A young company sells temperature and salinity profiles of the upper ocean to forecasters and research groups. It needs its first floats in their hands soon, and can't pay ships to change batteries. It wants a free-drifting profiling float that sinks, rises and reports by satellite, and draws its energy from the difference between warm surface water and cold deep water. The float works alone in warm seas for years. Small vessels launch it by rope from a light davit, and it travels in a van.

It carries a bought pumped conductivity, temperature and depth head, which screws in by an M14x1.5 stud with an O-ring. Users' cables fit 7/16-20 UNF underwater connectors.

The maker has a general machine shop with welding, sheet work, printing and an electronics bench. Foundries, plastic and rubber moulders, tube mills, platers and board assemblers are within reach.

| Need | Target or limit |
|---|---|
| Volume | 24 floats a year |
| First float with a user | nine months after go-ahead |
| Profiling depth | 1,000 m |
| Pressure cases | no collapse at twice the pressure of 1,000 m |
| Energy | each dive pays for itself, with 22 to 30 °C at the surface and about 5 °C at depth |
| Profiles | one a day |
| Sensor head | up to 1 kg, in undisturbed water on the way up |
| Connectors | one free for the user's own instrument |
| At the surface | whole antenna above calm water |
| Height | 2.2 m at most |
| Width | 650 mm at most |
| Mass in air | 100 kg at most |
| Build cost | about €30,000 |

**Design reasoning**

## What a dive costs

At 1,000 m the sea presses with 10.1 MPa, so the cases must stand 20.2 MPa. I estimate 10.6 kJ a dive: 6.9 for pumping, 3 for the sensor head, the rest for valves, air and radios.

The float must also weigh what it displaces: 85.9 l × 1.03 = 88.5 kg. Every kilogram added to a case has to be bought back in foam.

## Where the energy comes from, and where it sits

Paraffin that melts at 10 °C freezes at depth and swells by about a tenth when it melts. That swelling can press oil.

| Option | Result | Verdict |
|---|---|---|
| Oil drives a generator | all loads fed as electricity, from batteries | chosen |
| Oil goes straight to the buoyancy bladder | saves losses, but 3.7 kJ a dive is still needed as electricity | out |
| One energy module beside the host | half of 11.5 kJ, against 10.6; hangs off-centre | out |
| A module below the host | 1,520 + 1,858 mm = 3.4 m tall | out |
| Two modules, one each side | 1.91 m tall, 558 mm wide | chosen |
| Cases in stainless steel | hull 18 kg instead of 6.4; about 20 l more foam | out |
| Cases in titanium | light and corrosion-free, but too dear for the cost aim | out |
| Cases in aluminium 7075 | light; needs paint and zinc anodes | chosen |

## Keeping thin tubes round

The hull is 140 mm across with a 4.5 mm wall, 4.4 mm at its seal seats. Stress there at 1,000 m is 10.1 × 140 / (2 × 4.4) = 161 MPa. Buckling decides: a long plain tube gives way at E/4(1−ν²) × (t/R)³ = 6 MPa.

So the chassis discs double as frames. Six close-fitting discs leave a longest bay of 232 mm, for which 0.92 E (t/R)^2.5 / (L/R) gives 22 MPa. The 160 mm module housings have 5 mm walls and two T-section frames. Their longest bay is 267 mm, for which the same short formula gives 20.2 MPa. It leaves out the hold of the bay's ends; with that, 0.92 E (t/R)^2.5 / (L/R − 0.64 (t/R)^0.5) = 0.92 × 71,700 × 0.00106 / (3.45 − 0.16) = 21 MPa. I carry 21 MPa as the estimate for hull and housings. Before release one of each must stand 20.2 MPa in a pressure tank; a case that fails needs a thicker wall, and more foam to carry it.

Four M4 screws hold each closure of hull and housings, since the sea presses it home. They sit outboard of the O-rings. The tube mouths are 1.8 mm wider there, so the rings pass the holes without being cut.

## A wax vessel that pushes outward

Each vessel holds 6.1 l of wax against its wall, round a nitrile hose of oil. Wax in tubes within an oil bath would put rubber and oil between wax and sea; here only a painted metal wall does. Expanded graphite in the wax speeds the heat.

A relief valve opens at 27 MPa. With a 125 mm bore and 143 mm outside, the wall sees 27 × (143² + 125²)/(143² − 125²) = 202 MPa. The end load is 27 × π/4 × 125.5² = 334 kN, far beyond small screws, so the ends screw in on M130x2 with eleven turns. Behind the last turn I estimate 300 MPa. A burst disc at 32 MPa opens straight from the wax.

## From oil to battery

Oil charges a nitrogen accumulator, then runs through a 0.4 cm³ piston motor coupled to a generator.

- Torque: 0.4 cm³ × 22 MPa / 2π × 0.9 = 1.3 N m, peak 1.5. The generator takes 1.8 for two minutes; a run lasts 50 s.
- Speed: 335 ml / 50 s / 0.4 cm³ = 1,000 rpm. Both machines run in their own bearings, lined up by one bell housing.
- Yield: 2 × (7.1 + 5.1) kJ × 0.48 − 0.2 = 11.5 kJ a dive.

The host's two packs hold 2 × 10.8 V × 4.5 Ah = 350 kJ, about 33 dives in reserve.

## Sinking and rising on 0.45 litres

A 12 mm plunger with 60 mm stroke moves 6.8 ml, so 450 ml takes 66 strokes. At 6 mm/s each way that is 22 minutes. A large piston would need a bigger screw and motor for no useful gain in time.

| Link | Needed at 20 MPa | Given |
|---|---|---|
| Plunger | 113 mm² × 20 = 2,260 N, 2,360 with seal drag | 2 mm ball screw at 1 N m: 2,830 N |
| Gearmotor | 0.83 N m at 180 rpm = 16 W | 40 W |
| Barrel | 2,360 N / 503 mm² at the thread = 5 MPa | aluminium 6061 |
| Bearings | 2,360 N thrust | pair of 7000 angular contact; life to be tested |

Diving needs no pump. The hull is drawn down to 50 kPa, so sea and vacuum push the 100 mm reservoir piston with about 510 N against a spring of at most 185 N. The empty bladder lies in the base's hollow before the reservoir is full, so deep-sea pressure never reaches the reservoir.

At the surface a small bought pump moves hull air into an outer bladder.

## Joining three cylinders without drilling them

Welded or screwed brackets would weaken or pierce the cases. Two clamps, 926 mm between centres, grip through rubber liners squeezed from 4 to 3 mm. Steel spacer tubes and shoulder screws set that squeeze, not the fitter's torque. Ledges on the housings and bonded collars on the hull carry the weight on the rope.

## Materials and processes at 24 a year

| Pieces | Material | Process and what it asks |
|---|---|---|
| Hull, housings, vessels | aluminium 7075-T6, for vessels T73 | tube, bored; housings and vessels turned outside; hull and housings honed for their frames |
| Head, module caps, end caps, bulkheads | aluminium 7075-T6, for end caps and bulkheads T73 | turned, ports milled |
| Base, sensor cap | aluminium 6061-T6 | turned, drilled |
| Valve block, manifolds | aluminium 7075-T6 | milled; straight galleries, plugged |
| Cylinder, plunger | stainless 420 | turned; plunger hardened and ground |
| Ram, gland | phosphor bronze | turned |
| Hull discs; frames; pillars | 5052-H32; 7075-T6; 6061-T6 | laser with milled rims; turned; hexagon bar |
| Bladders | natural rubber | moulded, one simple mould each |
| Saddles; bands | HDPE; acetal | milled from plate |
| Spacers, dowels, straps | stainless 316 | tube; turned; laser |
| Foot cover | PA12 | powder printed, no tool |
| Damping ring; guard | HDPE; acetal | turned, milled |

The cost aim and the first date rule out large moulds and castings. They also favour one reservoir design used three times, and bought cartridge valves.

## Cables

One cable from each module runs down the back, through a clip on the upper clamp and up through a slot in the damping ring to the head. Inside, leads pass 24 × 10 mm slots with their plugs on. On the boards 10.8, 5 and 3.3 V leave by different plugs, so a 10.8 V lead doesn't fit a 5 V or 3.3 V socket.

## Building and opening it

Each module starts at its bulkhead: hose, vessel, wax, then manifold, generator, accumulator and frames. The oil is filled under vacuum before the housing slides on. The host grows upward from its base, and the hull goes over it. The clamps then join all three. For service, service loops let a closure lift far enough to unplug it, and, with the housing off, a module's battery tilts out after one screw.

Eight trim plates lie in the foot, each 0.125 kg in water, and two more fit. They can make the float 1 kg lighter or 0.25 kg heavier in water.

## Check against the brief

| Target | Verdict |
|---|---|
| 24 a year | not shown; no process here needs more volume, but shop hours must be added up |
| First float in nine months | not shown; only the two bladders need moulds, but lead times must be scheduled |
| 1,000 m | to be tested at sea; hull 161 MPa, housings 10.1 × 160 / (2 × 4.25) = 190 at their seal seats, module caps about 240; 7075-T6 yields near 460 |
| Twice the pressure | to be tested; 21 MPa estimated for hull and housings against 20.2, which is hardly a margin; wall tolerance and out-of-roundness must still be worked in, and the module caps need thicker roofs |
| Energy | to be tested; 11.5 kJ against 10.6 at 21 °C, 12.5 against 11.7 at 30 °C |
| One profile a day | to be tested; 2.8 h each way at 0.1 m/s, 4 h freezing, 3 h melting and pumping make 13 h |
| Sensor head | mass met at 1 kg, flow to be tested; it stands on top, on its M14x1.5 stud, in a slotted guard, but the antenna rises close beside it and 91 mm higher, and must move outward if its wake reaches the intake. A 1 kg head is 0.58 kg heavier than the one fitted, and each float's own scatter takes another 0.25 kg. Two trim plates would give back only 0.25 kg. So the foot cover reaches down between the modules, for 1.3 l more foam that carries six more plates: 1.3 × (1.03 − 0.45) = 0.75 kg. All eight give back 1 kg, against 0.83 |
| Free connector | met: the head has a spare 7/16-20 UNF one, wired to the controller |
| Antenna clear | to be tested; at 30 °C 0.18 l of oil and about 0.5 l of air are left for lift, against about 0.3 l of fittings to raise |
| Height | met: 1,910 of 2,200 mm |
| Width | met: 558 of 650 mm |
| Mass | met: 88.5 of 100 kg, estimated from displacement |
| Cost | not costed; aluminium cases, printed cover and shared parts serve it, but parts and hours must be priced |
| Years alone | not shown; with 730 charges of each vessel and 24,000 pump strokes a year, fatigue at the vessel's thread and wear of seals, bearings and anodes must be worked out |
| Davit and van | not shown; the rope holes carry 88.5 × 9.81 = 868 N at rest, but snatch must be worked out, and the transport cradle isn't in the model yet |

Weak spots, which stay open:

- The energy surplus is only 0.8 to 0.9 kJ a dive, and rests on an assumed 48% conversion and on solenoid valves held open at about 1 W, a tenth of their rated power. Below 48% × (11.7 + 0.2) / (12.5 + 0.2) = 45% on the bench, the vessels need more wax.
- The module cap sees an estimated 240 MPa at its middle port at 1,000 m, so about 480 at twice that, above the yield of some plate. Its 20 mm roof must grow before release: 24 mm brings 480 × (20/24)² = 333 MPa.
- The vessel works in tension in sea water, where 7075-T6 can crack, and it could burst beside someone on deck. So the stock for vessel, end cap and bulkhead is over-aged to T73, which resists such cracks but lowers its yield to about 435 MPa, in thick bar to less. At the burst disc's 32 MPa the metal behind the last turn sees 300 × 32 / 27 = 356 MPa, so the stock's certificate must show more.
- Pump and sensor head could go to 2,000 m; the cases must not.
- Leads of one plug kind can still be swapped, so each lead must be marked, and each unit is run once before closing.

design.py (build123d, millimetres) builds the pieces and their assembly, and ends with product, the parts list, where each made piece names the folder of its shop programs. Its other words: bodies: what moves as one, the first standing still; joins: how the copies of a body hold; joints: a tree, each at 0 in the pose drawn; stops: copies that meet at the end of a range; couples: gears, screws, belts and cables; springs: their two ends; cables: drawn only; order: each copy with the way it comes from, and how far; show: about six seconds of the product at work; yearly: how many are made in a year; spec: the ratings, loads, sizes and flows of such a product; drives: what moves each axis; tools: tool points with their payload; balances: it walks, flies, swims or balances; unit: two parts of one bought reducer or screw. Part 1 of 4:

FILE: design.py
"""Thermally recharged ocean profiling float: a host float between two wax-driven energy modules."""
import math
from collections import namedtuple
from functools import cache

from build123d import *

# ---------------------------------------------------------------- outside
MODULE_X = 186                                                          # host axis to module axis
MODULE_TOP = 1520
HULL_D, HULL_BOTTOM, HULL_L = 140, 331, 1190
HULL_TOP = HULL_BOTTOM + HULL_L
RING_D, RING_T = 240, 9
HEAD_SKIRT, HEAD_H, HEAD_TOP_D, HEAD_CURVE = 48, 104, 101, 170
HEAD_TOP = HULL_TOP + HEAD_H
SENSOR_CAP_D, SENSOR_CAP_H = 54, 32
GUARD_D, GUARD_BORE, GUARD_H, GUARD_SLOTS = 50, 45, 165, 6
SLOT_W, SLOT_FROM, SLOT_TO, GUARD_HOLE_D, GUARD_HOLE_Z = 11, 20, 100, 8, 125
PORT_R, PORTS, ANTENNA_AZ = 39, 7, 38                                   # ports evenly round the head, from the antenna on
HOUSING_D, HOUSING_RIM_D, HOUSING_BOTTOM = 160, 162, 708
HOUSING_BAND = (24, 50)                                                 # raised band over the lower seals
CAP_D, CAP_T = 163, 8
HOUSING_L = MODULE_TOP - CAP_T - HOUSING_BOTTOM
VESSEL_D, COLLAR_D, COLLAR_L, COLLAR_SLOPE = 143, 147, 34, 4
END_L, FLANGE_T = 42, 26                                                # end cap and bulkhead, up to their seams with the vessel
VESSEL_L = HOUSING_BOTTOM - FLANGE_T - END_L
END_ROUND = 8
SLEEVE_D, SLEEVE_H, STEM_D, STEM_TOP = 35, 60, 9, 147
UPPER_CLAMP_Z, LOWER_CLAMP_Z, CLAMP_H, CLAMP_WALL, CLAMP_BOLT_X = 1316, 390, 35, 10, 93
STRAP_L, STRAP_H, STRAP_T, STRAP_SCREW_X = 162, 30, 2, 48
WASHER_D, WASHER_T = 24, 2                                              # ISO 7093 for M8, sunk flush
FOOT_D, FOOT_BOTTOM, FOOT_NECK, FOOT_TOP = 150, 57, 312, 338
WING_FRONT, WING_BACK, WING_ROUND = 88, 40, 9
WING_HALF, WING_SHOULDER, WING_RISE, WING_BROW = 106, 250, 66, 125
TRIM_Z, TRIM_SCREW_X = 229, 39
PAD_W, PAD_H, PAD_INSET = 32, 5, 22
TAG_T, TAG_CURL, TAG_CURL_R, TAG_TAIL, TAG_Z, TAG_AZ = 0.5, 150, 12, 40, 1796, 13
TAG_OUTLINE = [(76, -54), (64, -34), (46, -14), (54, 16), (6, 16), (6, -10), (10, -44), (30, -100), (76, -124)]

# ---------------------------------------------------------------- closures
HULL_BORE, HULL_SEAT = 131, 131.2
HOUSING_BORE, HOUSING_SEAT = 150, 151.5                                 # 160 MPa at 1,000 m; it bears on its frames from 400 m and would buckle between them at 21 MPa
VESSEL_BORE, VESSEL_SEAT, VESSEL_THREAD = 125, 125.5, (130, 2)          # at 27 MPa: 200 MPa in the wall and 300 behind the last turn; it would burst at 59 MPa
HONING = 1                                                              # the tubes of hull and housing come this much under their bores, and are honed round for discs and frames
FIT = 0.1                                                               # a spigot's play in its seat
CORD, GROOVE_W, GROOVE_SINK, BACKUP_W = 3.5, 4.7, 5.5, 1.4              # radial O-rings squeezed 21%
SPIGOT_L, SPIGOT_GROOVES, SPIGOT_SCREW, SEAT_L = 29, (13.5, 21), 7, 31
MOUTH_RELIEF, MOUTH_L, MOUTH_TAPER = 1.8, 10, 3                         # over the screw holes a mouth is wider than the free O-rings; a 17 degree taper then squeezes them
PLUG_L, PLUG_GROOVES, PLUG_THREAD_L, PLUG_RELIEF = 53, (36, 44.5), 27, 4  # threaded closures of the vessel, with eleven turns engaged
RUNOUT_D, RUNOUT_L, RUNOUT_R = 130.6, 3.5, 2                            # the vessel's thread runs out into a rounded groove
RIM_SEAL_D, RIM_CORD, RIM_SINK = 139, 2.5, 1.8                          # an O-ring in each seam keeps the sea off the thread; its rebate is open outward, so a leak lifts it
CLOSURE_SCREWS, HULL_SCREW_AZ, HOUSING_SCREW_AZ, SCREW_SUNK = 4, 45, 15, 0.2  # outboard of the seals
FACE_CORD, FACE_SINK = 2, 1.5                                           # face O-rings squeezed 25%
UNF = (11.11, 1.27)                                                     # 7/16-20 UNF subsea connector port
HEAD_BORE, HEAD_ROOM, HEAD_ROOF, RING_SEAT = 108, 125, 18, 137
SENSOR_SEAT, SENSOR_SPIGOT_L, SENSOR_SCREW_R, GUARD_SEAT_L = 22, 12, 17, 10
CAP_BORE, CAP_ROOF, CAP_ANODE = 130, 20, (30, 40)                       # 240 MPa at the middle port at 1,000 m
PRY_D, PRY_R, PRY_H = 16, 85, 2.5                                       # two notches under the cap's rim take the levers that lift it
CAP_FEED, CAP_VENT = (-10, 41), (42, -22)
BULKHEAD_ROOF, BULKHEAD_BORE, BULKHEAD_FILLET = 22, 112, 11
END_FLOOR, END_BORE, END_FILLET, END_ROOM, END_LIP = 17, 116, 22, 141, 5
BASE_FLANGE, BASE_BORE, BASE_ROOF, BASE_ROUND, NECK_L = 12, 86, 21, 12, 16
BASE_TOP = HULL_BOTTOM + SPIGOT_L
BULKHEAD_TOP = HOUSING_BOTTOM + SPIGOT_L
FOOT_WALL, FOOT_SCREW_Z, FOOT_DRAIN = 3, 325, 30
FOAM_TOP, FOAM_GAP = 298, 3                                             # buoyancy foam in the foot, clear of the air bladder
WAIST_HALF, WAIST_BOTTOM, WAIST_TOP, WAIST_ROUND = 100, 73, 304, 54     # between the wings
TRIM_L, TRIM_H, TRIM_T, TRIM_PLATES = 96, 48, 4, 4                      # each wing takes up to five plates, of 125 g in water
LINER_T, LINER_SET, LINER_H, LINER_WRAP = 4, 3, 20, 356                 # 40 Shore A, squeezed 1 mm for 500 N round the clamp; depth takes 0.15 of that, a hot deck 0.3
LINER_STRAND, LINER_SLOTS, LINER_BRIDGE = 3.5, 12, 3.5                  # a row of slots, with bridges of 3.5 degrees, gives the rubber room to spread
LEDGE_W, LEDGE_H, LEDGE_PLAY, REBATE_W = 5.5, 5, 0.3, 6                 # each tube has two ledges, which lie in the rebates of the upper clamp
LUG_X, LUG_PLAY, GLUE_GAP = 84, 0.3, 0.1                                # the hull's ledges are bonded collars, whose lugs lie between the saddles and keep it from turning
DOWEL_D, DOWEL_L, DOWEL_SEAT, DOWEL_SLOT = 20, 9.5, 1, (2, 1)           # cross dowels take the band screws, and press the saddle with 3 MPa
SHOULDER_D, SHOULDER_L, SHOULDER_STUD = 6, 40, 9.5                      # ISO 7379 band screws tighten on their dowels, not on the plastic
SPACER_D, SPACER_WALL = 12, 1.5                                         # the bolts tighten on steel tubes through both saddles, which set the liners' squeeze
ROPE_D, ROPE_HOLES = 14, [(-112, -72), (112, -72)]                      # for the lifting bridle
SADDLE_GAP, BAND_GAP, BAND_EAR = 24, 1, 12
DOWEL_BACK = SHOULDER_L - BAND_EAR - BAND_GAP + DOWEL_D / 2 - DOWEL_SEAT

# ---------------------------------------------------------------- buoyancy engine
OIL_NECK, AIR_NECK, BLADDER_T = 96, 112, 1.5
OIL_BLADDER_L, AIR_BLADDER_L = 64, 109                                  # straight part; 880 ml of oil with the base's hollow, and 530 ml of air
DIVE_OIL = 450e3                                                        # mm3 let in for a dive, and pumped out again on the way up
AIR_PORT_R, AIR_WAY_R, AIR_PORT_AZ = 53, 57.5, 150
BLOCK_X, BLOCK_Y, BLOCK_H, BLOCK_ROUND = (-22, 41), (-44, 20), 38, 6
SUCTION, RETURN_VALVE = (0, -30), (26, -30)
BLOCK_SCREWS = [(-15, 13), (34, 13), (-15, -38), (34, -12)]
GALLERY_D, RISER_D, LOW_GALLERY, HIGH_GALLERY = 3, 3.5, 5.5, 12         # up from a block's underside, down from its top
PUMP_Z = BASE_TOP + BLOCK_H                                             # the pump's heights count from here
PLUNGER_D, PLUNGER_L, STROKE, LEAD = 12, 94, 60, 2                      # 6.8 ml a stroke
CYLINDER_D, CYLINDER_BORE, CYLINDER_STUD = 28, 12.5, (16, 1.5)
SEAL_D, SEAL_Z, SEAL_L, GLAND_THREAD = 18, 70, 4.5, (22, 1.5)
BARREL_D, BARREL_RAW, BARREL_BORE, BARREL_THREAD = 44, 33, 34, (36, 1.5)
BARREL_Z, BARREL_L, CYLINDER_TOP = 78, 198, 92
SHIM_T = 1                                                              # stacked from 0.3 to 1.7, so that the tight barrel's switches point along +X
RAM_Z, RAM_L, RAM_D, RAM_HEAD, RAM_BORE, NUT_THREAD = 98, 92, 20, 20, 13, (18, 1)
KEY_Z, KEY_D, KEY_L, KEY_SEAT, LIMIT_Z = 176, 8, 10, 4, (172, 248)
THRUST_Z = BARREL_Z + BARREL_L
BEARING_D, BEARING_BORE, BEARING_W = 26, 10, 8                          # a pair of 7000 angular contact bearings
THRUST_SPIGOT, THRUST_H, THRUST_ROOM, CLIP_T = 12, 68, 36, 1.2
PUMP_HUB_Z, GEARMOTOR_D, GEARMOTOR_L, GEARMOTOR_PILOT, GEARMOTOR_PCD = 303, 32, 115, 16, 26
SHAFT_D, SHAFT_FLAT, SHAFT_L, HUB_D, HUB_L, JAW_L = 8, 3.5, 21, 25, 11, 9
PLATE_SPIGOT, PLATE_FLANGE, PLATE_SCREW = 7, 2, 3.5                     # motor and generator plates
TANK_D, TANK_BORE, TANK_L, TANK_STROKE = 103, 100, 191, 130             # reservoirs of 1,020 ml; a module that is let down at 40 C brings 790
TANK_RESERVE = 10                                                       # 80 ml stay in each when the wax is frozen and the bladder full
TANK_FLANGE, TANK_PLUG, TANK_LID, TANK_PILOT, TANK_PORT_R, TANK_GROOVE, TANK_WINDOW = 3, 10, 6, 20, 30, 94, 28
PISTON_L, PISTON_CROWN, PISTON_GROOVE_Z, HOST_PORT_AZ = 45, 6, 5, 225
SPRING_D, SPRING_WIRE, SPRING_COILS, SPRING_FREE, SPRING_L = 51, 3, 7, 214, 162  # 45 to 185 N, against 510 N from sea and hull vacuum
LINE_D, LINE_BORE, LINE_BEND, LINE_BEND_R, LINE_JOG_Z, FITTING_STOP = 6, 4, 30, 18, 770, 10

# ---------------------------------------------------------------- energy modules
HOSE_BORE, HOSE_T, HOSE_SEAT, CRIMP_W = 48, 1.5, 12, 7                  # 6.1 l of paraffin lie on the wall, round a hose that holds 1 l of oil
HEADER_D, HEADER_BORE, HEADER_ROOM, HEADER_L = 68, 64, 26, 42
HEADER_FLANGE_D, HEADER_T, HEADER_SCREW_R, HEADER_GROOVE = 89, 4, 40, (70, 3)  # the groove's middle and width
BUNG_BOSS_D, BUNG_BOSS_L, BUNG_FLATS = 15, 14, 13
PILOT_D, PILOT_L, PILOT_SOCKET = 15, 14, (16, 8)                        # a pointed peg on the end cap steadies the bung
MANIFOLD_X, MANIFOLD_Y, MANIFOLD_H = (-48, 48), (-54, 48), 28
ACCUMULATOR, MOTOR, SOLENOID, GAUGE = (-23, -23), (27.5, 27.5), (34, -17), (34, -43)
RELIEF, RETURN, OUTFLOW, INFLOW = (-30, 27.5), (-12, 27.5), (0, -23), (4, 27.5)
MANIFOLD_SCREW_R, MOTOR_PORTS, MOTOR_SCREWS, OVERFLOW_X = 41, 13, 30, -20
MANIFOLD_TOP = BULKHEAD_TOP + MANIFOLD_H
MOTOR_W, MOTOR_H, MOTOR_PILOT, MOTOR_HUB_Z = 40, 56, 22, 9
BELL_D, BELL_BORE, BELL_FLOOR, BELL_H = 57, 50, 5, 50
GENERATOR_D, GENERATOR_L, GENERATOR_PILOT, GENERATOR_PCD = 57, 100, 22, 38
ACC_D, ACC_BORE, ACC_NECK, ACC_L, ACC_END, ACC_PISTON = 76, 66, 14, 434, 12, 30  # 1.3 l
WAX_STROKE = 138                                                        # 472 ml
CHARGE_STROKES, SWELLING = (85, 58), (335e3, 680e3)                     # the two charges of one melting, and mm3 of oil spent after each

# ---------------------------------------------------------------- chassis and boards
PILLAR_AF, PILLAR_STUD = 8, 12
FOOT_PILLAR, TANK_PILLAR, BAY_PILLAR, MODULE_PILLAR = 110, 197, 232, 272
DISC_D, DISC_T, PILLAR_R = HULL_BORE - 2 * FIT, 4, 57                   # the discs are the hull's frames, so their rims are unbroken
WAY_R, WAY_L, WAY_W, HARNESS_WAYS, LIMIT_WAY = 55, 24, 10, (237, 270, 303), 0  # slots, at these angles, pass the leads with their plugs on
FRAME_D, FRAME_T, FRAME_PILLAR_R, FRAME_WAY = HOUSING_BORE - FIT, 4, 62, (57, 0)
HARNESS_WAY, PACK_GATE = (61, 0), 30                                    # in the upper frame; the gate is a gap in its lower lip, through which the pack tilts out
FRAME_RIM_BORE, FRAME_LIP = 142, 5                                      # the rim stands out on both sides of the web
PACK_D, PACK_L, PACK_R, MODULE_PACK = 23, 214.5, 38, (8, -55)           # with its one screw out, a pack tilts out of its bay
PACK_BOSS, PACK_BOSS_L, PACK_FOOT_D, PACK_FOOT, PACK_CUP, PACK_LEAD = 12, 7, 26, 14, 5, 30
PACK_HOLE = 13                                                          # the peg can lean 11 degrees in it
PLATE_T, TAB_W, STANDOFF_L, BOARD_T = 2, 12, 10, 1.6
TAB_SLOT = (TAB_W + 1.4, PLATE_T + 0.25, 1)                             # length, width and corner of a tab's slot
HOST_PLATE_W, HOST_PLATE_Y, HOST_TABS = 84, 8, (-24, 24)
MODULE_PLATE_W, MODULE_PLATE_U, MODULE_TABS, DIAGONAL = 72, 16, (-24, 6), 45
CONTROLLER, CONTROLLER_Y = (80, 190), 108
CONTROLLER_HOLES = [(x, y) for x in (-35, 35) for y in (-90, 0, 90)]
CHARGER, CHARGER_Y = (70, 130), 122
CHARGER_HOLES = [(x, y) for x in (-30, 30) for y in (-60, 60)]
MODEM, MODEM_Y, RECEIVER, RECEIVER_Y, RADIO_EDGE = (50, 70), 70, (36, 36), 150, 4
DUMP_Y, DUMP_HOLES = 38, [(-20, -10.5), (20, 10.5)]
AIR_PUMP, AIR_PUMP_SCREW, AIR_VALVE, AIR_VALVE_SCREW = (-20, 24), 11, (18, 24), 7
HEAD_SOCKET, COAX_SOCKETS = (0, -32), [(-9, 38), (9, 38)]               # in the top disc, 59 mm inside the hull's mouth
SOCKET_DISC_D, CAP_SOCKET = 149, (62.5, 0)                              # 62 mm inside the housing's mouth
PANEL_THREAD, PLUG_THREAD, SMA = (18, 0.75), (16, 0.75), (6.35, 0.706)  # IEC 61076-2-106 M16 connectors; SMA 1/4-36
GROMMET_D, FRAME_WAY_D, HARNESS_WAY_D = 9, 22, 16                       # the frames' grommets pass the plugs of their leads
SOCKET_H = {"Power socket": 22, "Phase socket": 22, "Pack socket": 22, "Signal socket": 12,
            "Load socket": 12, "Modem socket": 12, "Sensor socket": 8}  # with the plug in
CONTROLLER_SOCKETS = {
    "J1": ("Pack socket", -33, -72), "J2": ("Pack socket", 33, -72),
    "J5": ("Power socket", 33, -45), "J6": ("Sensor socket", -33, -45), "J7": ("Load socket", 33, -31.5), "J8": ("Signal socket", 33, -13),
    "J9": ("Signal socket", 33, 13), "J10": ("Sensor socket", -33, -29), "J11": ("Load socket", -33, -15.5), "J12": ("Load socket", -33, 10.5),
    "J13": ("Modem socket", -33, 29), "J14": ("Sensor socket", 33, 29), "J15": ("Signal socket", -33, 45), "J16": ("Signal socket", -33, 61),
    "J17": ("Signal socket", 33, 61), "J18": ("Signal socket", -33, 77), "J19": ("Signal socket", 33, 77)}
CHARGER_SOCKETS = {
    "J1": ("Pack socket", -26, -42), "J2": ("Phase socket", 26, -30), "J3": ("Power socket", -26, -18), "J4": ("Load socket", -28, 15.5),
    "J5": ("Sensor socket", 28, 18), "J6": ("Signal socket", -28, 42), "J7": ("Sensor socket", 28, 42)}

DISC_Z = [BASE_TOP + FOOT_PILLAR]                                       # undersides of the host's six discs
for pillar in (BAY_PILLAR, TANK_PILLAR, TANK_PILLAR, FOOT_PILLAR, BAY_PILLAR):
    DISC_Z.append(DISC_Z[-1] + DISC_T + pillar)
FRAME_Z = [BULKHEAD_TOP + MODULE_PILLAR, BULKHEAD_TOP + MODULE_PILLAR + FRAME_T + BAY_PILLAR]
HOST_TANK_Z, MODULE_TANK_Z = DISC_Z[2] + DISC_T, FRAME_Z[1] + FRAME_T

# ---------------------------------------------------------------- sketching and drilling
UP, DOWN = (0, 0, 1), (0, 0, -1)
ON_FLOOR = (Align.CENTER, Align.CENTER, Align.MIN)
COARSE = {3: 0.5, 4: 0.7, 5: 0.8, 6: 1, 8: 1.25}
Drilling = namedtuple("Drilling", "at way cuts")
Cut = namedtuple("Cut", "tool d depth pitch angle start", defaults=(0, 0, 0, 0))


def polar(r, az):
    return r * math.cos(math.radians(az)), r * math.sin(math.radians(az))


def spaced(count, start=0):
    return [start + 360 * k / count for k in range(count)]


def opposite(place):
    return -place[0], -place[1]


def diagonal(u, v):
    """A place in a module, along and across the line from accumulator to generator."""
    return tuple(a + b for a, b in zip(polar(u, DIAGONAL), polar(v, DIAGONAL + 90)))


def half_section(*corners):
    """A sketch to revolve about Z. Corners are (diameter, z); a third size is the radius of an arc that leads to the corner."""
    with BuildSketch(Plane.XZ) as sketch:
        with BuildLine():
            for a, b in zip(corners, corners[1:] + corners[:1]):
                ends = (a[0] / 2, a[1]), (b[0] / 2, b[1])
                RadiusArc(*ends, b[2]) if len(b) > 2 else Line(*ends)
        make_face()
    return sketch.sketch


def plain(d, depth):
    return [Cut("drill", d, depth)]


def flat(d, depth):
    return [Cut("flat", d, depth)]


def tapped(d, depth, pitch=None, drilled=None):
    pitch = pitch or COARSE[d]
    return [Cut("drill", round((d - pitch) * 20) / 20, drilled or depth + 3 * pitch), Cut("tap", d, depth, pitch)]


def seated(d, pitch, depth):
    """A thread over a flat floor, on which an insert's nose tightens and seals."""
    return [Cut("flat", d - pitch, depth), Cut("tap", d, depth - 1.8 * pitch, pitch)]


def reamed(d, depth):
    return [Cut("drill", d - 0.2, depth + 1), Cut("ream", d, depth)]


def cone(d, depth, angle, start=0):
    """A steep taper that houses an O-ring or leads it in; it ends at 45 degrees."""
    return [Cut("cone", d, depth, angle=angle, start=start)]


def countersunk(d, head, depth):
    return [Cut("drill", d, depth), Cut("sink", head)]


def down(places, z, cuts):
    return [Drilling((x, y, z), DOWN, cuts) for x, y in places]


def up(places, z, cuts):
    return [Drilling((x, y, z), UP, cuts) for x, y in places]


def radial(d, z, angles, cuts):
    return [Drilling((*polar(d / 2, az), z), (*polar(-1, az), 0), cuts) for az in angles]


def drill(holes):
    """Sinks the holes into the piece that is being built; a twist drill leaves its 118 degree point."""
    for hole in holes:
        for tool, d, depth, _, angle, start in hole.cuts:
            end = d - 2 * depth * math.tan(math.radians(angle))
            tip = depth + {"drill": 0.3, "sink": 0.5, "cone": 0.5}.get(tool, 0) * end
            corners = [(0, 0), (d, 0), *([(end, depth)] if depth else []), (0, tip)]
            cutter = Solid.revolve(Face(Wire.make_polygon([(across / 2, 0, start + z) for across, z in corners])), 360, Axis.Z)
            add(Plane(hole.at, z_dir=hole.way).location * cutter, mode=Mode.SUBTRACT)


def rod(d, z0, z1, at=(0, 0), mode=Mode.ADD):
    with Locations((*at, z0)):
        Cylinder(d / 2, z1 - z0, align=ON_FLOOR, mode=mode)


def hexagon(across_flats, z0, z1, mode=Mode.ADD):
    with BuildSketch(Plane.XY.offset(z0)) as sketch:
        RegularPolygon(across_flats / 2, 6, major_radius=False)
    extrude(sketch.sketch, z1 - z0, mode=mode)


def brick(size, at=(0, 0, 0), mode=Mode.ADD):
    with Locations(at):
        Box(*size, align=ON_FLOOR, mode=mode)


def grooves(d, root, starts, width, way):
    return [corner for s in starts for corner in ((d, way * s), (root, way * s), (root, way * (s + width)), (d, way * (s + width)))]


def spigot(seat, way):
    """Corners of a cap's spigot from its shoulder at z = 0: the land for the screws, two O-ring grooves and a lead-in."""
    d, land = seat - FIT, MOUTH_L - 0.3
    return [(d + MOUTH_RELIEF, 0), (d + MOUTH_RELIEF, way * land), (d, way * (land + MOUTH_TAPER)), *grooves(d, seat - GROOVE_SINK, SPIGOT_GROOVES, GROOVE_W, way),
            (d, way * (SPIGOT_L - 1.5)), (d - 1, way * SPIGOT_L)]


def tube_mouth(seat, bore):
    """Corners of a tube's mouth. The screw holes break into its wide part, where the O-rings pass free."""
    wide = seat + MOUTH_RELIEF
    return [(wide + 0.4, 0), (wide, 0.2), (wide, MOUTH_L), (seat, MOUTH_L + MOUTH_TAPER), (seat, SEAT_L), (bore, SEAT_L + 1)]


def threaded_plug(z, way):
    """Corners of a vessel closure from its rim, with the shoulder at z: O-ring rebate, relief, thread, two grooves for O-ring and backup ring, lead-in."""
    d, (thread, pitch) = VESSEL_SEAT - FIT, VESSEL_THREAD
    relief = thread - 1.5 * pitch
    corners = [(COLLAR_D, -RIM_SINK), (RIM_SEAL_D, -RIM_SINK), (RIM_SEAL_D, 0),
               (relief, 0), (relief, PLUG_RELIEF), (thread, PLUG_RELIEF), (thread, PLUG_THREAD_L - 1.5), (relief, PLUG_THREAD_L), (d, PLUG_THREAD_L),
               *grooves(d, VESSEL_SEAT - GROOVE_SINK, PLUG_GROOVES, GROOVE_W + BACKUP_W, 1), (d, PLUG_L - 1), (d - 0.7, PLUG_L)]
    return [(across, z + way * s) for across, s in corners]


def stud(thread, z, length, way):
    """Corners of a male thread from its shoulder at z: relief, thread and chamfer."""
    d, pitch = thread
    root = d - 1.5 * pitch
    return [(across, z + way * s) for across, s in ((root, 0), (root, 2 * pitch), (d, 2 * pitch), (d, length - 0.75 * pitch), (root, length))]


def both_ends(corners, length):
    arcs = [corner[2:] for corner in corners[1:]] + [()]
    return corners + [(d, length - z, *arc) for (d, z, *_), arc in zip(corners, arcs)][::-1]


HULL_ANGLES, HOUSING_ANGLES = spaced(CLOSURE_SCREWS, HULL_SCREW_AZ), spaced(CLOSURE_SCREWS, HOUSING_SCREW_AZ)
PILLAR_PLACES = [polar(PILLAR_R, az) for az in spaced(3, 90)]
FRAME_PILLARS = [polar(FRAME_PILLAR_R, az) for az in spaced(4)]
HEAD_PORTS = dict(zip(("antenna", "right feed", "left feed", "anode", "service", "spare", "vacuum"), (polar(PORT_R, az) for az in spaced(PORTS, ANTENNA_AZ))))
AIR_PORT, AIR_WAY = polar(AIR_PORT_R, AIR_PORT_AZ), polar(AIR_WAY_R, AIR_PORT_AZ)
HEADER_SCREWS = [polar(HEADER_SCREW_R, az) for az in spaced(4, 45)]
LEDGE_Z = (UPPER_CLAMP_Z - CLAMP_H / 2 - LEDGE_PLAY, UPPER_CLAMP_Z + CLAMP_H / 2 - LEDGE_H)  # their undersides
PACK_PLACES = [polar(PACK_R, az) for az in spaced(2, 45)]
MANIFOLD_SCREWS = [polar(MANIFOLD_SCREW_R, az) for az in spaced(4)]
MOTOR_BOLTS = [(x * MOTOR_SCREWS / 2, y * MOTOR_SCREWS / 2) for x in (-1, 1) for y in (-1, 1)]
MOTOR_IN, MOTOR_OUT = [(MOTOR[0] + way * MOTOR_PORTS / 2, MOTOR[1]) for way in (1, -1)]
CLOSURE_TAP = tapped(4, 8, drilled=9.2)
CHECK_THREAD, CHECK_L, RESTRICTOR_THREAD, RESTRICTOR_L = (8, 1), 11.5, (5, COARSE[5]), 8.5
INSERT_NOSE, INSERT_SUNK = 3.5, 0.5
CHECK_SEAT = seated(*CHECK_THREAD, INSERT_SUNK + CHECK_L)
PORT_THREAD_L = 9.5                                                     # M10x1 ports take 8 mm studs
PORT_CONE, ACC_CONE = cone(11.1, 1.6, 12), cone(15.8, 2.4, 15)          # ISO 6149-1 seats for M10x1 and M14x1.5
LINE_PORT = tapped(10, PORT_THREAD_L, 1, 11) + PORT_CONE
CARTRIDGE = tapped(10, PORT_THREAD_L, 1, 14.5) + PORT_CONE + reamed(6, 22) + cone(7, 2, 15, 15)  # the nose seals in a 6 H8 land
GALLERY_PLUG = tapped(6, 7.5, drilled=9.5)


def closure_holes(d, angles, *heights):
    return [hole for z in heights for hole in radial(d, z, angles, countersunk(4.5, 9 + 2 * SCREW_SUNK, 9))]


# ---------------------------------------------------------------- host: pressure case and head
HULL_MOUTH = tube_mouth(HULL_SEAT, HULL_BORE)
HULL_HOLES = closure_holes(HULL_D, HULL_ANGLES, SPIGOT_SCREW, HULL_L - SPIGOT_SCREW)


@cache
def make_hull():
    with BuildPart() as hull:
        revolve(half_section(*both_ends(HULL_MOUTH, HULL_L), (HULL_D, HULL_L), (HULL_D, 0)), Axis.Z)
        drill(HULL_HOLES)
    return hull.part


BASE_NECKS = (-BASE_FLANGE - NECK_L, -BASE_FLANGE - 2 * NECK_L)         # where the air and the oil bladder's seats end
RETURN_DEPTH, RETURN_MOUTH = 17, 1.5                                    # too fine for the empty bladder to be pressed into
BASE_HOLES = (down([(0, 0)], SPIGOT_L, CHECK_SEAT + plain(4, BASE_ROOF + 1))
              + down([RETURN_VALVE], SPIGOT_L, seated(*RESTRICTOR_THREAD, INSERT_SUNK + RESTRICTOR_L) + plain(2.5, RETURN_DEPTH))
              + down(BLOCK_SCREWS, SPIGOT_L, tapped(5, 13.5)) + down(PILLAR_PLACES, SPIGOT_L, tapped(5, PILLAR_STUD + 1.5))
              + down([AIR_PORT], SPIGOT_L, tapped(5, 7)))
AIR_PASSAGE = down([AIR_PORT], SPIGOT_L, plain(4, 40)) + up([AIR_PORT], BASE_NECKS[0], tapped(3, 5, drilled=20))
OIL_MOUTHS = down([RETURN_VALVE], SPIGOT_L - RETURN_DEPTH, plain(RETURN_MOUTH, 10)) + up([(0, 0)], SPIGOT_L - BASE_ROOF, tapped(6, 5.5, drilled=7))
BASE_SIDE_HOLES = (radial(HULL_SEAT + MOUTH_RELIEF - FIT, SPIGOT_SCREW, HULL_ANGLES, CLOSURE_TAP)
                   + radial(HULL_D, FOOT_SCREW_Z - HULL_BOTTOM, spaced(3, 290), tapped(4, 9)))


@cache
def make_base():
    """Bottom cap: both bladders hang on its necks, the valve block and the chassis stand on it.
    The empty oil bladder turns into its hollow and lies there before the reservoir is full, so the sea's pressure never reaches the reservoir."""
    (air, oil), roof = BASE_NECKS, SPIGOT_L - BASE_ROOF
    with BuildPart() as base:
        revolve(half_section((0, roof), (BASE_BORE - 2 * BASE_ROUND, roof), (BASE_BORE, roof - BASE_ROUND, BASE_ROUND), (BASE_BORE, oil + 3), (BASE_BORE + 6, oil, -3), (OIL_NECK - 2, oil),
                             (OIL_NECK, oil + 2), (OIL_NECK, air), (AIR_NECK - 2, air), (AIR_NECK, air + 2), (AIR_NECK, -BASE_FLANGE),
                             (HULL_D - 2, -BASE_FLANGE), (HULL_D, 1 - BASE_FLANGE), (HULL_D, 0), *spigot(HULL_SEAT, 1), (0, SPIGOT_L)), Axis.Z)
        drill(BASE_HOLES + AIR_PASSAGE + OIL_MOUTHS + BASE_SIDE_HOLES)
    return base.part


SENSOR_SCREWS = [polar(SENSOR_SCREW_R, az) for az in spaced(4, ANTENNA_AZ)]
PORT_TAP = tapped(UNF[0], HEAD_ROOF + 3, UNF[1], HEAD_ROOF + 5)
HEAD_HOLES = (down([at for use, at in HEAD_PORTS.items() if use != "anode"], HEAD_H, PORT_TAP)
              + down([HEAD_PORTS["anode"]], HEAD_H, tapped(6, 9.5)) + down(SENSOR_SCREWS, HEAD_H, tapped(4, 9.5)))
HEAD_SIDE_HOLES = radial(HULL_SEAT + MOUTH_RELIEF - FIT, -SPIGOT_SCREW, HULL_ANGLES, CLOSURE_TAP)


@cache
def make_head():
    """Rounded shoulder; the damping ring lies trapped between its skirt and the hull's end."""
    roof = HEAD_H - HEAD_ROOF
    with BuildPart() as head:
        revolve(half_section((HEAD_BORE + 2, -SPIGOT_L), *reversed(spigot(HULL_SEAT, -1)), (RING_SEAT, 0), (RING_SEAT, RING_T + 0.2), (HULL_D, RING_T + 0.2),
                             (HULL_D, HEAD_SKIRT), (HEAD_TOP_D, HEAD_H, -HEAD_CURVE), (SENSOR_SEAT + 1.5, HEAD_H), (SENSOR_SEAT, HEAD_H - 2),
                             (SENSOR_SEAT, roof), (2 * PORT_R + 16, roof), (HEAD_BORE, roof - 12),
                             *reversed(grooves(HEAD_BORE, HEAD_ROOM, [RING_T], HEAD_SKIRT, 1)), (HEAD_BORE, 1 - SPIGOT_L)), Axis.Z)
        drill(HEAD_HOLES + HEAD_SIDE_HOLES)
    return head.part


FEED_Y = 100                                                            # the module cables run down the back here
RING_SLOT_W, RING_SLOTS = 10, [HEAD_PORTS[side][0] for side in ("left feed", "right feed")]  # open to the rim, so a cable is laid in


@cache
def make_damping_ring():
    with BuildPart() as ring:
        revolve(half_section((RING_SEAT + 0.4, 0), (RING_D, 0), (RING_D, RING_T), (RING_SEAT + 0.4, RING_T)), Axis.Z)
        fillet([e for e in ring.edges().filter_by(GeomType.CIRCLE) if e.radius > RING_D / 2 - 1], 3)
        with BuildSketch():
            with Locations(*[(x, FEED_Y + RING_D / 8) for x in RING_SLOTS]):
                SlotCenterToCenter(RING_D / 4, RING_SLOT_W, rotation=90)
        extrude(amount=RING_T, mode=Mode.SUBTRACT)
    return ring.part


SENSOR_TOP = SENSOR_CAP_H + GUARD_SEAT_L
CTD_THREAD, GUARD_SCREW_Z, GUARD_SCREW_ANGLES = (14, 1.5), 5, spaced(2, 135)
SENSOR_CAP_HOLES = (down([(0, 0)], SENSOR_TOP, tapped(CTD_THREAD[0], 13, CTD_THREAD[1]) + plain(9, SENSOR_TOP + SENSOR_SPIGOT_L + 1))
                    + down([polar(SENSOR_SCREW_R, az) for az in spaced(4)], SENSOR_TOP, plain(4.5, SENSOR_TOP + 1) + flat(8, SENSOR_TOP - 22)))
SENSOR_CAP_SIDE_HOLES = radial(GUARD_BORE - FIT, SENSOR_CAP_H + GUARD_SCREW_Z, GUARD_SCREW_ANGLES, tapped(3, 7))


@cache
def make_sensor_cap():
    d, seat = SENSOR_SEAT - FIT, GUARD_BORE - FIT
    with BuildPart() as cap:
        revolve(half_section((0, -SENSOR_SPIGOT_L), (d - 1, -SENSOR_SPIGOT_L), (d, 1 - SENSOR_SPIGOT_L), *reversed(grooves(d, SENSOR_SEAT - 3, (3, 7), 2.7, -1)),
                             (d, 0), (SENSOR_CAP_D - 1, 0), (SENSOR_CAP_D, 0.5), (SENSOR_CAP_D, SENSOR_CAP_H - 1.5), (SENSOR_CAP_D - 3, SENSOR_CAP_H),
                             (seat, SENSOR_CAP_H), (seat, SENSOR_TOP - 0.5), (seat - 1, SENSOR_TOP), (0, SENSOR_TOP)), Axis.Z)
        drill(SENSOR_CAP_HOLES + SENSOR_CAP_SIDE_HOLES)
    return cap.part


GUARD_ANGLES = spaced(GUARD_SLOTS, 30)
GUARD_HOLES = (radial(GUARD_D, GUARD_HOLE_Z, GUARD_ANGLES, plain(GUARD_HOLE_D, 5))
               + radial(GUARD_D, GUARD_SCREW_Z, GUARD_SCREW_ANGLES, plain(3.4, 4)))


@cache
def make_guard():
    with BuildPart() as guard:
        rod(GUARD_D, 0, GUARD_H)
        rod(GUARD_BORE, 0, GUARD_H, mode=Mode.SUBTRACT)
        chamfer(guard.edges().filter_by(GeomType.CIRCLE), 0.5)
        with BuildSketch(*[Plane.YZ.rotated((0, 0, az)).offset(GUARD_BORE / 2 - 2) for az in GUARD_ANGLES]):
            with Locations((0, (SLOT_FROM + SLOT_TO) / 2)):
                SlotCenterToCenter(SLOT_TO - SLOT_FROM, SLOT_W, rotation=90)
        extrude(amount=6, mode=Mode.SUBTRACT)
        drill(GUARD_HOLES)
    return guard.part


TAG_EYE, TAG_EYE_D = (10.4, 0), 2.4


@cache
def make_tag():
    """A ribbon that curls back on itself."""
    (curl, top), (_, bottom) = TAG_OUTLINE[0], TAG_OUTLINE[-1]
    middle = TAG_CURL_R + TAG_T / 2
    with BuildPart() as tag:
        with BuildSketch():
            Polygon(*TAG_OUTLINE, align=None)
            with Locations(TAG_EYE):
                Circle(TAG_EYE_D / 2, mode=Mode.SUBTRACT)
        extrude(amount=TAG_T)
        with BuildSketch(Plane.XZ.offset(-top)):
            with BuildLine():
                arc = JernArc((curl, TAG_T / 2), (1, 0), middle, -TAG_CURL)
                PolarLine(arc @ 1, TAG_TAIL, direction=arc % 1)
            trace(line_width=TAG_T)
        extrude(amount=top - bottom)
    return tag.part


@cache
def wing(inset):
    """The flat-faced lobe of the foot cover, or the room inside it: round shoulders seen from the front, a brow that leans in to the neck."""
    half, bottom, top, front = WING_HALF - inset, FOOT_BOTTOM + inset, WING_SHOULDER + WING_RISE - inset, WING_FRONT - inset
    with BuildPart() as lobe:
        with BuildSketch(Plane.XZ.offset(WING_BACK + inset)) as outline:
            with Locations((0, bottom)):
                Rectangle(2 * half, top - bottom, align=(Align.CENTER, Align.MIN))
            fillet(outline.vertices().group_by(Axis.Y)[-1], WING_RISE - inset)
            fillet(outline.vertices().group_by(Axis.Y)[0], WING_ROUND + 2 - inset)
        extrude(amount=WING_FRONT)
        with BuildSketch(Plane.YZ):
            with BuildLine():
                brow = JernArc((-front, WING_SHOULDER), (0, 1), WING_BROW - inset, -50)
                Polyline(brow @ 1, (0, (brow @ 1).Y), (0, 0), (-front, 0), brow @ 0)
            make_face()
        extrude(amount=WING_HALF + 1, both=True, mode=Mode.INTERSECT)
        fillet([e for e in lobe.edges() if e.bounding_box().size.Y < WING_FRONT - WING_BACK - 24 and abs(e.center().X) + abs(e.center().Z - WING_SHOULDER) > 1], WING_ROUND - inset)
    return lobe.part


def waist(inset):
    """The part of the foot cover between its wings, or the room inside it."""
    with BuildPart() as middle:
        with BuildSketch(Plane.XZ) as outline:
            with Locations((0, WAIST_BOTTOM + inset)):
                Rectangle(2 * (WAIST_HALF - inset), WAIST_TOP - WAIST_BOTTOM - 2 * inset, align=(Align.CENTER, Align.MIN))
            fillet(outline.vertices().group_by(Axis.Y)[-1], WAIST_ROUND - inset)
            fillet(outline.vertices().group_by(Axis.Y)[0], WING_ROUND - inset)
        extrude(amount=WING_BACK + WING_ROUND + 1, both=True)
    return middle.part


FOOT_HOLES = (radial(FOOT_D + 4, FOOT_SCREW_Z, spaced(3, 290), plain(4.5, 8))
              + [Drilling((x, way * (WING_FRONT + 1), z), (0, -way, 0), plain(d, depth)) for way in (-1, 1)
                 for x, z, d, depth in ((-TRIM_SCREW_X, TRIM_Z, 5.5, 6), (TRIM_SCREW_X, TRIM_Z, 5.5, 6), (-88, 262, 5, 10), (88, 262, 5, 10), (0, 304, 5, 24))])


@cache
def foot_room():
    floor, bore, neck = FOOT_BOTTOM + 2 + FOOT_WALL, FOOT_D - 2 * FOOT_WALL, HULL_D + 0.6
    with BuildPart() as room:
        revolve(half_section((0, floor), (bore - 6, floor), (bore, floor + 3), (bore, FOOT_NECK + 3), (neck, FOOT_NECK + 6), (neck, FOOT_TOP - 1),
                             (neck + 2, FOOT_TOP), (0, FOOT_TOP)), Axis.Z)
        with PolarLocations(0, 2):
            add(wing(FOOT_WALL))
        add(waist(FOOT_WALL))
    return room.part


@cache
def make_foot_cover():
    """Free-flooding cover of the bladders, waisted between the modules, with a pad under each corner; it vents at the neck and drains below."""
    with BuildPart() as foot:
        with BuildSketch(Plane.XY.offset(FOOT_BOTTOM - PAD_H)):
            with GridLocations(2 * (WING_HALF - PAD_INSET), 2 * (WING_FRONT - PAD_INSET), 2, 2):
                RectangleRounded(PAD_W, PAD_W, WING_ROUND)
        extrude(amount=2 * PAD_H)
        fillet(foot.edges().group_by(Axis.Z)[0], PAD_H - 1)
        revolve(half_section((0, FOOT_BOTTOM + 2), (FOOT_D - 12, FOOT_BOTTOM + 2), (FOOT_D, FOOT_BOTTOM + 8, -6), (FOOT_D, FOOT_NECK + 6), (FOOT_D + 3, FOOT_NECK + 8),
                             (FOOT_D + 3, FOOT_TOP - 4), (FOOT_D - 4, FOOT_TOP), (0, FOOT_TOP)), Axis.Z)
        with PolarLocations(0, 2):
            add(wing(0))
        add(waist(0))
        add(foot_room(), mode=Mode.SUBTRACT)
        rod(FOOT_DRAIN, FOOT_BOTTOM, TRIM_Z, mode=Mode.SUBTRACT)
        drill(FOOT_HOLES)
    return foot.part


@cache
def make_foot_foam():
    """Poured into the cover, round cores for the bladders, the drain and the trim weights."""
    with BuildPart() as foam:
        add(foot_room())
        split(bisect_by=Plane.XY.offset(FOAM_TOP), keep=Keep.BOTTOM)
        revolve(Pos(0, 0, AIR_BLADDER_Z) * sock(*AIR_SOCK, BLADDER_T + FOAM_GAP), Axis.Z, mode=Mode.SUBTRACT)
        rod(FOOT_DRAIN, FOOT_BOTTOM, TRIM_Z, mode=Mode.SUBTRACT)
        brick((TRIM_L + 4, 2 * WING_FRONT, TRIM_H + 4), (0, 0, TRIM_Z - TRIM_H / 2 - 2), Mode.SUBTRACT)
    return foam.part


TRIM_SCREWS = [(-TRIM_SCREW_X, 0), (TRIM_SCREW_X, 0)]


@cache
def make_trim_weight():
    with BuildPart() as weight:
        with BuildSketch():
            RectangleRounded(TRIM_L, TRIM_H, 4)
            with Locations(*TRIM_SCREWS):
                Circle(2.75, mode=Mode.SUBTRACT)
        extrude(amount=TRIM_T)
    return weight.part


def sock(bore, wall, length, grown=0):
    """The room inside a round-ended rubber sock that hangs from z = 0, or with grown = wall its outside."""
    r = bore / 2 + grown
    return half_section((0, 0), (0, -length - r), (2 * r, -length, -r), (2 * r, 0))


def make_sock(bore, wall, length):
    with BuildPart() as rubber:
        revolve(sock(bore, wall, length, wall), Axis.Z)
        revolve(sock(bore, wall, length), Axis.Z, mode=Mode.SUBTRACT)
    return rubber.part


OIL_SOCK, AIR_SOCK = (OIL_NECK, BLADDER_T, OIL_BLADDER_L), (AIR_NECK, BLADDER_T, AIR_BLADDER_L)
OIL_BLADDER_Z, AIR_BLADDER_Z = HULL_BOTTOM + BASE_NECKS[0] - 1, HULL_BOTTOM - BASE_FLANGE - 1


@cache
def make_oil_bladder():
    return make_sock(*OIL_SOCK)


@cache
def make_air_bladder():
    return make_sock(*AIR_SOCK)


# ---------------------------------------------------------------- host: piston pump
def face_seat(bore):
    return flat(bore + 2 * FACE_CORD, FACE_SINK)


def gallery(at, way, length, d=4.8, mouth=GALLERY_PLUG):
    """Cross-drilled to just past the last bore that it serves."""
    return Drilling(at, way, mouth + plain(d, length + 1))


def make_block(xs, ys, height, holes):
    with BuildPart() as block:
        with BuildSketch():
            with Locations((sum(xs) / 2, sum(ys) / 2)):
                RectangleRounded(xs[1] - xs[0], ys[1] - ys[0], BLOCK_ROUND)
        extrude(amount=height)
        drill(holes)
    return block.part


INLET_CHECK_DEPTH = 16.5                                                # between the suction gallery and the pump's
BLOCK_GALLERIES = [gallery((BLOCK_X[0], SUCTION[1], BLOCK_H - HIGH_GALLERY), (1, 0, 0), RETURN_VALVE[0] - BLOCK_X[0]),
                   gallery((0, BLOCK_Y[0], LOW_GALLERY), (0, 1, 0), -BLOCK_Y[0])]
BLOCK_HOLES = (down([(0, 0)], BLOCK_H, tapped(CYLINDER_STUD[0], 21.5, CYLINDER_STUD[1], 23.5) + plain(4, BLOCK_H + 1) + face_seat(19))
               + down([SUCTION], BLOCK_H, tapped(10, PORT_THREAD_L, 1, 14) + PORT_CONE + plain(4, BLOCK_H - LOW_GALLERY))
               + down([SUCTION], BLOCK_H - 14, seated(*CHECK_THREAD, INLET_CHECK_DEPTH + CHECK_L - 14))
               + down([RETURN_VALVE], BLOCK_H, CARTRIDGE + plain(GALLERY_D, BLOCK_H + 1)) + down(BLOCK_SCREWS, BLOCK_H, plain(5.5, BLOCK_H + 1))
               + up([(0, 0), RETURN_VALVE], 0, face_seat(9)) + BLOCK_GALLERIES)


@cache
def make_valve_block():
    """Reservoir, inlet check valve, pump chamber, outlet check valve, bladder; and back through the return valve."""
    return make_block(BLOCK_X, BLOCK_Y, BLOCK_H, BLOCK_HOLES)


CYLINDER_STUD_L, GLAND_THREAD_L, CYLINDER_FLATS = 19, 11, (24, 40, 56)  # across flats, from, to
SHIM_Z = BARREL_Z - SHIM_T


@cache
def make_pump_cylinder():
    gland = GLAND_THREAD[0]
    with BuildPart() as cylinder:
        revolve(half_section((4, -CYLINDER_STUD_L), *reversed(stud(CYLINDER_STUD, 0, CYLINDER_STUD_L, -1)), (CYLINDER_D - 1, 0), (CYLINDER_D, 0.5),
                             (CYLINDER_D, BARREL_Z - 12), (BARREL_D, BARREL_Z - 4), (BARREL_D, SHIM_Z), *stud(BARREL_THREAD, SHIM_Z, CYLINDER_TOP - SHIM_Z, 1),
                             (gland, CYLINDER_TOP), (gland, CYLINDER_TOP - GLAND_THREAD_L), (gland - 1.6, CYLINDER_TOP - GLAND_THREAD_L),
                             (gland - 1.6, CYLINDER_TOP - 14), (SEAL_D, CYLINDER_TOP - 16), (SEAL_D, SEAL_Z), (CYLINDER_BORE, SEAL_Z), (CYLINDER_BORE, 3),
                             (4, 3 - 0.3 * (CYLINDER_BORE - 4))), Axis.Z)
        across, low, high = CYLINDER_FLATS
        for way in (-1, 1):
            brick((6, CYLINDER_D, high - low), (way * (across / 2 + 3), 0, low), Mode.SUBTRACT)
    return cylinder.part


GLAND_BORE, GLAND_HEAD, GLAND_FLATS = PLUNGER_D + 0.05, 4, 24


@cache
def make_gland():
    """Holds the rod seal down and guides the plunger; z = 0 is the cylinder's top."""
    nose, tip = SEAL_D - FIT, SEAL_Z + SEAL_L + 0.2 - CYLINDER_TOP
    with BuildPart() as gland:
        revolve(half_section((GLAND_BORE, tip), (nose - 0.6, tip), (nose, tip + 0.3), (nose, 1 - GLAND_THREAD_L), *reversed(stud(GLAND_THREAD, 0, GLAND_THREAD_L - 1, -1)),
                             (CYLINDER_D, 0), (CYLINDER_D, GLAND_HEAD - 0.5), (CYLINDER_D - 1, GLAND_HEAD), (GLAND_BORE + 1, GLAND_HEAD), (GLAND_BORE, GLAND_HEAD - 1)), Axis.Z)
        for way in (-1, 1):
            brick((6, CYLINDER_D, GLAND_HEAD), (way * (GLAND_FLATS / 2 + 3), 0, 0), Mode.SUBTRACT)
    return gland.part


PLUNGER_STUD, PLUNGER_STUD_L = (8, COARSE[8]), 11


@cache
def make_plunger():
    with BuildPart() as plunger:
        revolve(half_section((0, -PLUNGER_L), (PLUNGER_D - 1.5, -PLUNGER_L), (PLUNGER_D, 2 - PLUNGER_L), (PLUNGER_D, 0),
                             *stud(PLUNGER_STUD, 0, PLUNGER_STUD_L, 1), (0, PLUNGER_STUD_L)), Axis.Z)
    return plunger.part


RAM_HEAD_D, RAM_HOLLOW, NUT_THREAD_L = BARREL_BORE - 0.08, 70, 8
RAM_HOLES = (up([(0, 0)], 0, tapped(8, PLUNGER_STUD_L + 2, drilled=15.5))
             + down([(0, 0)], RAM_L, tapped(NUT_THREAD[0], NUT_THREAD_L + 0.5, NUT_THREAD[1], 10.5) + plain(RAM_BORE, RAM_HOLLOW)))

RAM_KEY_HOLE = radial(RAM_HEAD_D, KEY_Z - RAM_Z, [90], tapped(4, 12.5, drilled=13.6) + flat(KEY_D + 0.1, KEY_SEAT))


@cache
def make_ram():
    """Carries the ball nut above and the plunger below; the screw dips into its hollow."""
    with BuildPart() as ram:
        revolve(half_section((0, 0), (RAM_D - 1, 0), (RAM_D, 0.5), (RAM_D, RAM_L - RAM_HEAD), (RAM_HEAD_D - 1, RAM_L - RAM_HEAD), (RAM_HEAD_D, RAM_L - RAM_HEAD + 0.5),
                             (RAM_HEAD_D, RAM_L - 0.5), (RAM_HEAD_D - 1, RAM_L), (0, RAM_L)), Axis.Z)
        drill(RAM_HOLES + RAM_KEY_HOLE)
    return ram.part


@cache
def make_ram_key():
    with BuildPart() as key:
        rod(KEY_D, 0, KEY_L)
        chamfer(key.edges().filter_by(GeomType.CIRCLE), 0.3)
        rod(4.2, 0, KEY_L, mode=Mode.SUBTRACT)
    return key.part


BARREL_THREAD_L, BARREL_RUN, BARREL_SLOT_W = 14.5, 110, KEY_D + 0.1
BARREL_HOLES = [hole for z in LIMIT_Z for hole in radial(BARREL_D, z - BARREL_Z, [0], tapped(5, 6.5, 0.5))]


@cache
def make_barrel():
    """Guides the ram and carries the pump's thrust; the ends of its slot stop the stroke."""
    thread, pitch = BARREL_THREAD
    mouth = [(thread, 0), (thread, BARREL_THREAD_L), (thread - 1.6, BARREL_THREAD_L), (thread - 1.6, BARREL_THREAD_L + 3)]
    with BuildPart() as barrel:
        revolve(half_section(*mouth, (BARREL_RAW, BARREL_THREAD_L + 4), (BARREL_RAW, BARREL_L - BARREL_RUN - 1), (BARREL_BORE, BARREL_L - BARREL_RUN),
                             (BARREL_BORE, BARREL_L - BARREL_THREAD_L - 4), *[(d, BARREL_L - z) for d, z in reversed(mouth)],
                             (BARREL_D, BARREL_L), (BARREL_D, 0)), Axis.Z)
        with BuildSketch(Plane.XZ.offset(-BARREL_D / 2)):
            with Locations((0, KEY_Z + STROKE / 2 - BARREL_Z)):
                SlotCenterToCenter(STROKE, BARREL_SLOT_W, rotation=90)
        extrude(amount=7, mode=Mode.SUBTRACT)
        drill(BARREL_HOLES)
    return barrel.part


PLATE_SCREW_ANGLES = spaced(4, 45)


def bell_holes(d, top, hub):
    """Screws of the motor's plate, and windows for the key of the coupling's set screw."""
    return radial(d, top - PLATE_SCREW, PLATE_SCREW_ANGLES, countersunk(3.4, 6.7 + 2 * SCREW_SUNK, 5)) + radial(d, hub + HUB_L / 2, (0, 180), plain(10, 6))


CLIP_GROOVE_D, THRUST_SHOULDER = 27.2, 3                                # DIN 472 for a 26 mm bore
THRUST_HOLES = bell_holes(BARREL_D, THRUST_H, PUMP_HUB_Z - THRUST_Z)


@cache
def make_thrust_housing():
    """The bearings push on its shoulder; the coupling turns in the room above."""
    seat = 2 * BEARING_W
    with BuildPart() as housing:
        revolve(half_section((BEARING_D + 1, -THRUST_SPIGOT), *reversed(stud(BARREL_THREAD, 0, THRUST_SPIGOT, -1)), (BARREL_D, 0), (BARREL_D, THRUST_H),
                             (THRUST_ROOM + 1, THRUST_H), (THRUST_ROOM, THRUST_H - 0.5), (THRUST_ROOM, seat + THRUST_SHOULDER), (BEARING_D - 3, seat + THRUST_SHOULDER),
                             (BEARING_D - 3, seat), (BEARING_D, seat), *grooves(BEARING_D, CLIP_GROOVE_D, [0], CLIP_T + 0.1, -1), (BEARING_D, 1 - THRUST_SPIGOT)), Axis.Z)
        drill(THRUST_HOLES)
    return housing.part


def adapter_holes(bore, pcd, screw):
    cuts = plain(screw + 0.5, PLATE_SPIGOT + PLATE_FLANGE + 1) + flat(2 * screw, screw + 1)
    return up([polar(pcd / 2, az) for az in spaced(4)], -PLATE_SPIGOT, cuts), radial(bore - FIT, -PLATE_SCREW, PLATE_SCREW_ANGLES, tapped(3, 5.6, drilled=6.5))


def make_adapter(outside, bore, pilot, holes):
    """Centres a motor on its bell; z = 0 is the bell's top."""
    d, top = bore - FIT, PLATE_FLANGE
    with BuildPart() as plate:
        revolve(half_section((pilot + 0.05, -PLATE_SPIGOT), (d - 0.6, -PLATE_SPIGOT), (d, 0.3 - PLATE_SPIGOT), (d, 0), (outside, 0), (outside, top - 0.4),
                             (outside - 0.8, top), (pilot + 0.85, top), (pilot + 0.05, top - 0.4)), Axis.Z)
        drill(holes[0] + holes[1])
    return plate.part


MOTOR_PLATE_HOLES = adapter_holes(THRUST_ROOM, GEARMOTOR_PCD, 3)
GENERATOR_PLATE_HOLES = adapter_holes(BELL_BORE, GENERATOR_PCD, 4)


@cache
def make_motor_plate():
    return make_adapter(BARREL_D, THRUST_ROOM, GEARMOTOR_PILOT, MOTOR_PLATE_HOLES)


@cache
def make_generator_plate():
    return make_adapter(BELL_D, BELL_BORE, GENERATOR_PILOT, GENERATOR_PLATE_HOLES)


# ---------------------------------------------------------------- reservoirs, alike in host and modules, and oil lines
TANK_FLOOR, TANK_GROOVE_Z = TANK_FLANGE + TANK_PLUG, TANK_FLANGE + 3
TANK_POCKET_D, TANK_POCKET_R = 28, 30                                   # to save weight
TANK_BASE_HOLES = (up([(TANK_PORT_R, 0), (-TANK_PORT_R, 0)], 0, LINE_PORT + plain(4, TANK_FLOOR + 1))  # oil line and fill valve
                   + up([polar(TANK_POCKET_R, az) for az in spaced(6) if az % 180], 0, flat(TANK_POCKET_D, TANK_PLUG)))
TANK_LID_HOLES = (down([(0, 0)], TANK_FLANGE + DISC_T, tapped(12, 13, 1)) + down([polar(TANK_PORT_R - 12, az) for az in spaced(2)], TANK_FLANGE, plain(8, 8)))


@cache
def make_reservoir_base():
    d, pilot = TANK_BORE - FIT, TANK_PILOT - 0.3
    with BuildPart() as base:
        revolve(half_section((0, -DISC_T), (pilot - 1, -DISC_T), (pilot, 0.5 - DISC_T), (pilot, 0), (TANK_D, 0), (TANK_D, TANK_FLANGE), (d, TANK_FLANGE),
                             *grooves(d, TANK_GROOVE, [TANK_GROOVE_Z], GROOVE_W, 1), (d, TANK_FLOOR - 1), (d - 1, TANK_FLOOR), (0, TANK_FLOOR)), Axis.Z)
        drill(TANK_BASE_HOLES)
    return base.part


@cache
def make_reservoir_tube():
    with BuildPart() as tube:
        revolve(half_section(*both_ends([(TANK_BORE + 1.4, 0), (TANK_BORE, 2.5)], TANK_L), (TANK_D, TANK_L), (TANK_D, 0)), Axis.Z)
    return tube.part


@cache
def make_reservoir_piston():
    d, skirt, seat = TANK_BORE - 0.3, TANK_BORE - 6, SPRING_D + 2
    with BuildPart() as piston:
        revolve(half_section((0, 1), (skirt - 10, 1), (skirt - 8, 0), (d - 1, 0), (d, 1), *grooves(d, TANK_GROOVE, [PISTON_GROOVE_Z], GROOVE_W, 1), (d, PISTON_L - 0.5), (d - 1, PISTON_L),
                             (skirt, PISTON_L), (skirt, 13), (seat, 11), (seat, PISTON_CROWN), (0, PISTON_CROWN)), Axis.Z)
    return piston.part


@cache
def make_reservoir_lid():
    """Seats the spring and stops the piston; z = 0 is the tube's end."""
    d, pilot, seat, top = TANK_BORE - 0.2, TANK_PILOT - 0.3, SPRING_D + 2, TANK_FLANGE + DISC_T
    with BuildPart() as lid:
        revolve(half_section((0, -TANK_FLANGE), (seat, -TANK_FLANGE), (seat, -TANK_LID), (d - 1, -TANK_LID), (d, 0.5 - TANK_LID), (d, 0), (TANK_D, 0),
                             (TANK_D, TANK_FLANGE), (pilot, TANK_FLANGE), (pilot, top - 0.5), (pilot - 1, top), (0, top)), Axis.Z)
        drill(TANK_LID_HOLES)
    return lid.part


@cache
def make_reservoir_spring():
    return make_ring(SPRING_D - 2 * SPRING_WIRE, SPRING_D, SPRING_L)


HOST_TANK_PORT = polar(TANK_PORT_R, HOST_PORT_AZ)
LINE_JOG = math.dist(SUCTION, HOST_TANK_PORT)
LINE_SLANT = (LINE_JOG - 2 * LINE_BEND_R * (1 - math.cos(math.radians(LINE_BEND)))) / math.sin(math.radians(LINE_BEND))
LINE_RISE = 2 * LINE_BEND_R * math.sin(math.radians(LINE_BEND)) + LINE_SLANT * math.cos(math.radians(LINE_BEND))
LINE_FEEDS = (LINE_JOG_Z - PUMP_Z - FITTING_STOP, LINE_SLANT, HOST_TANK_Z - FITTING_STOP - LINE_JOG_Z - LINE_RISE)
RETURN_LINE_L = MODULE_TANK_Z - MANIFOLD_TOP - 2 * FITTING_STOP
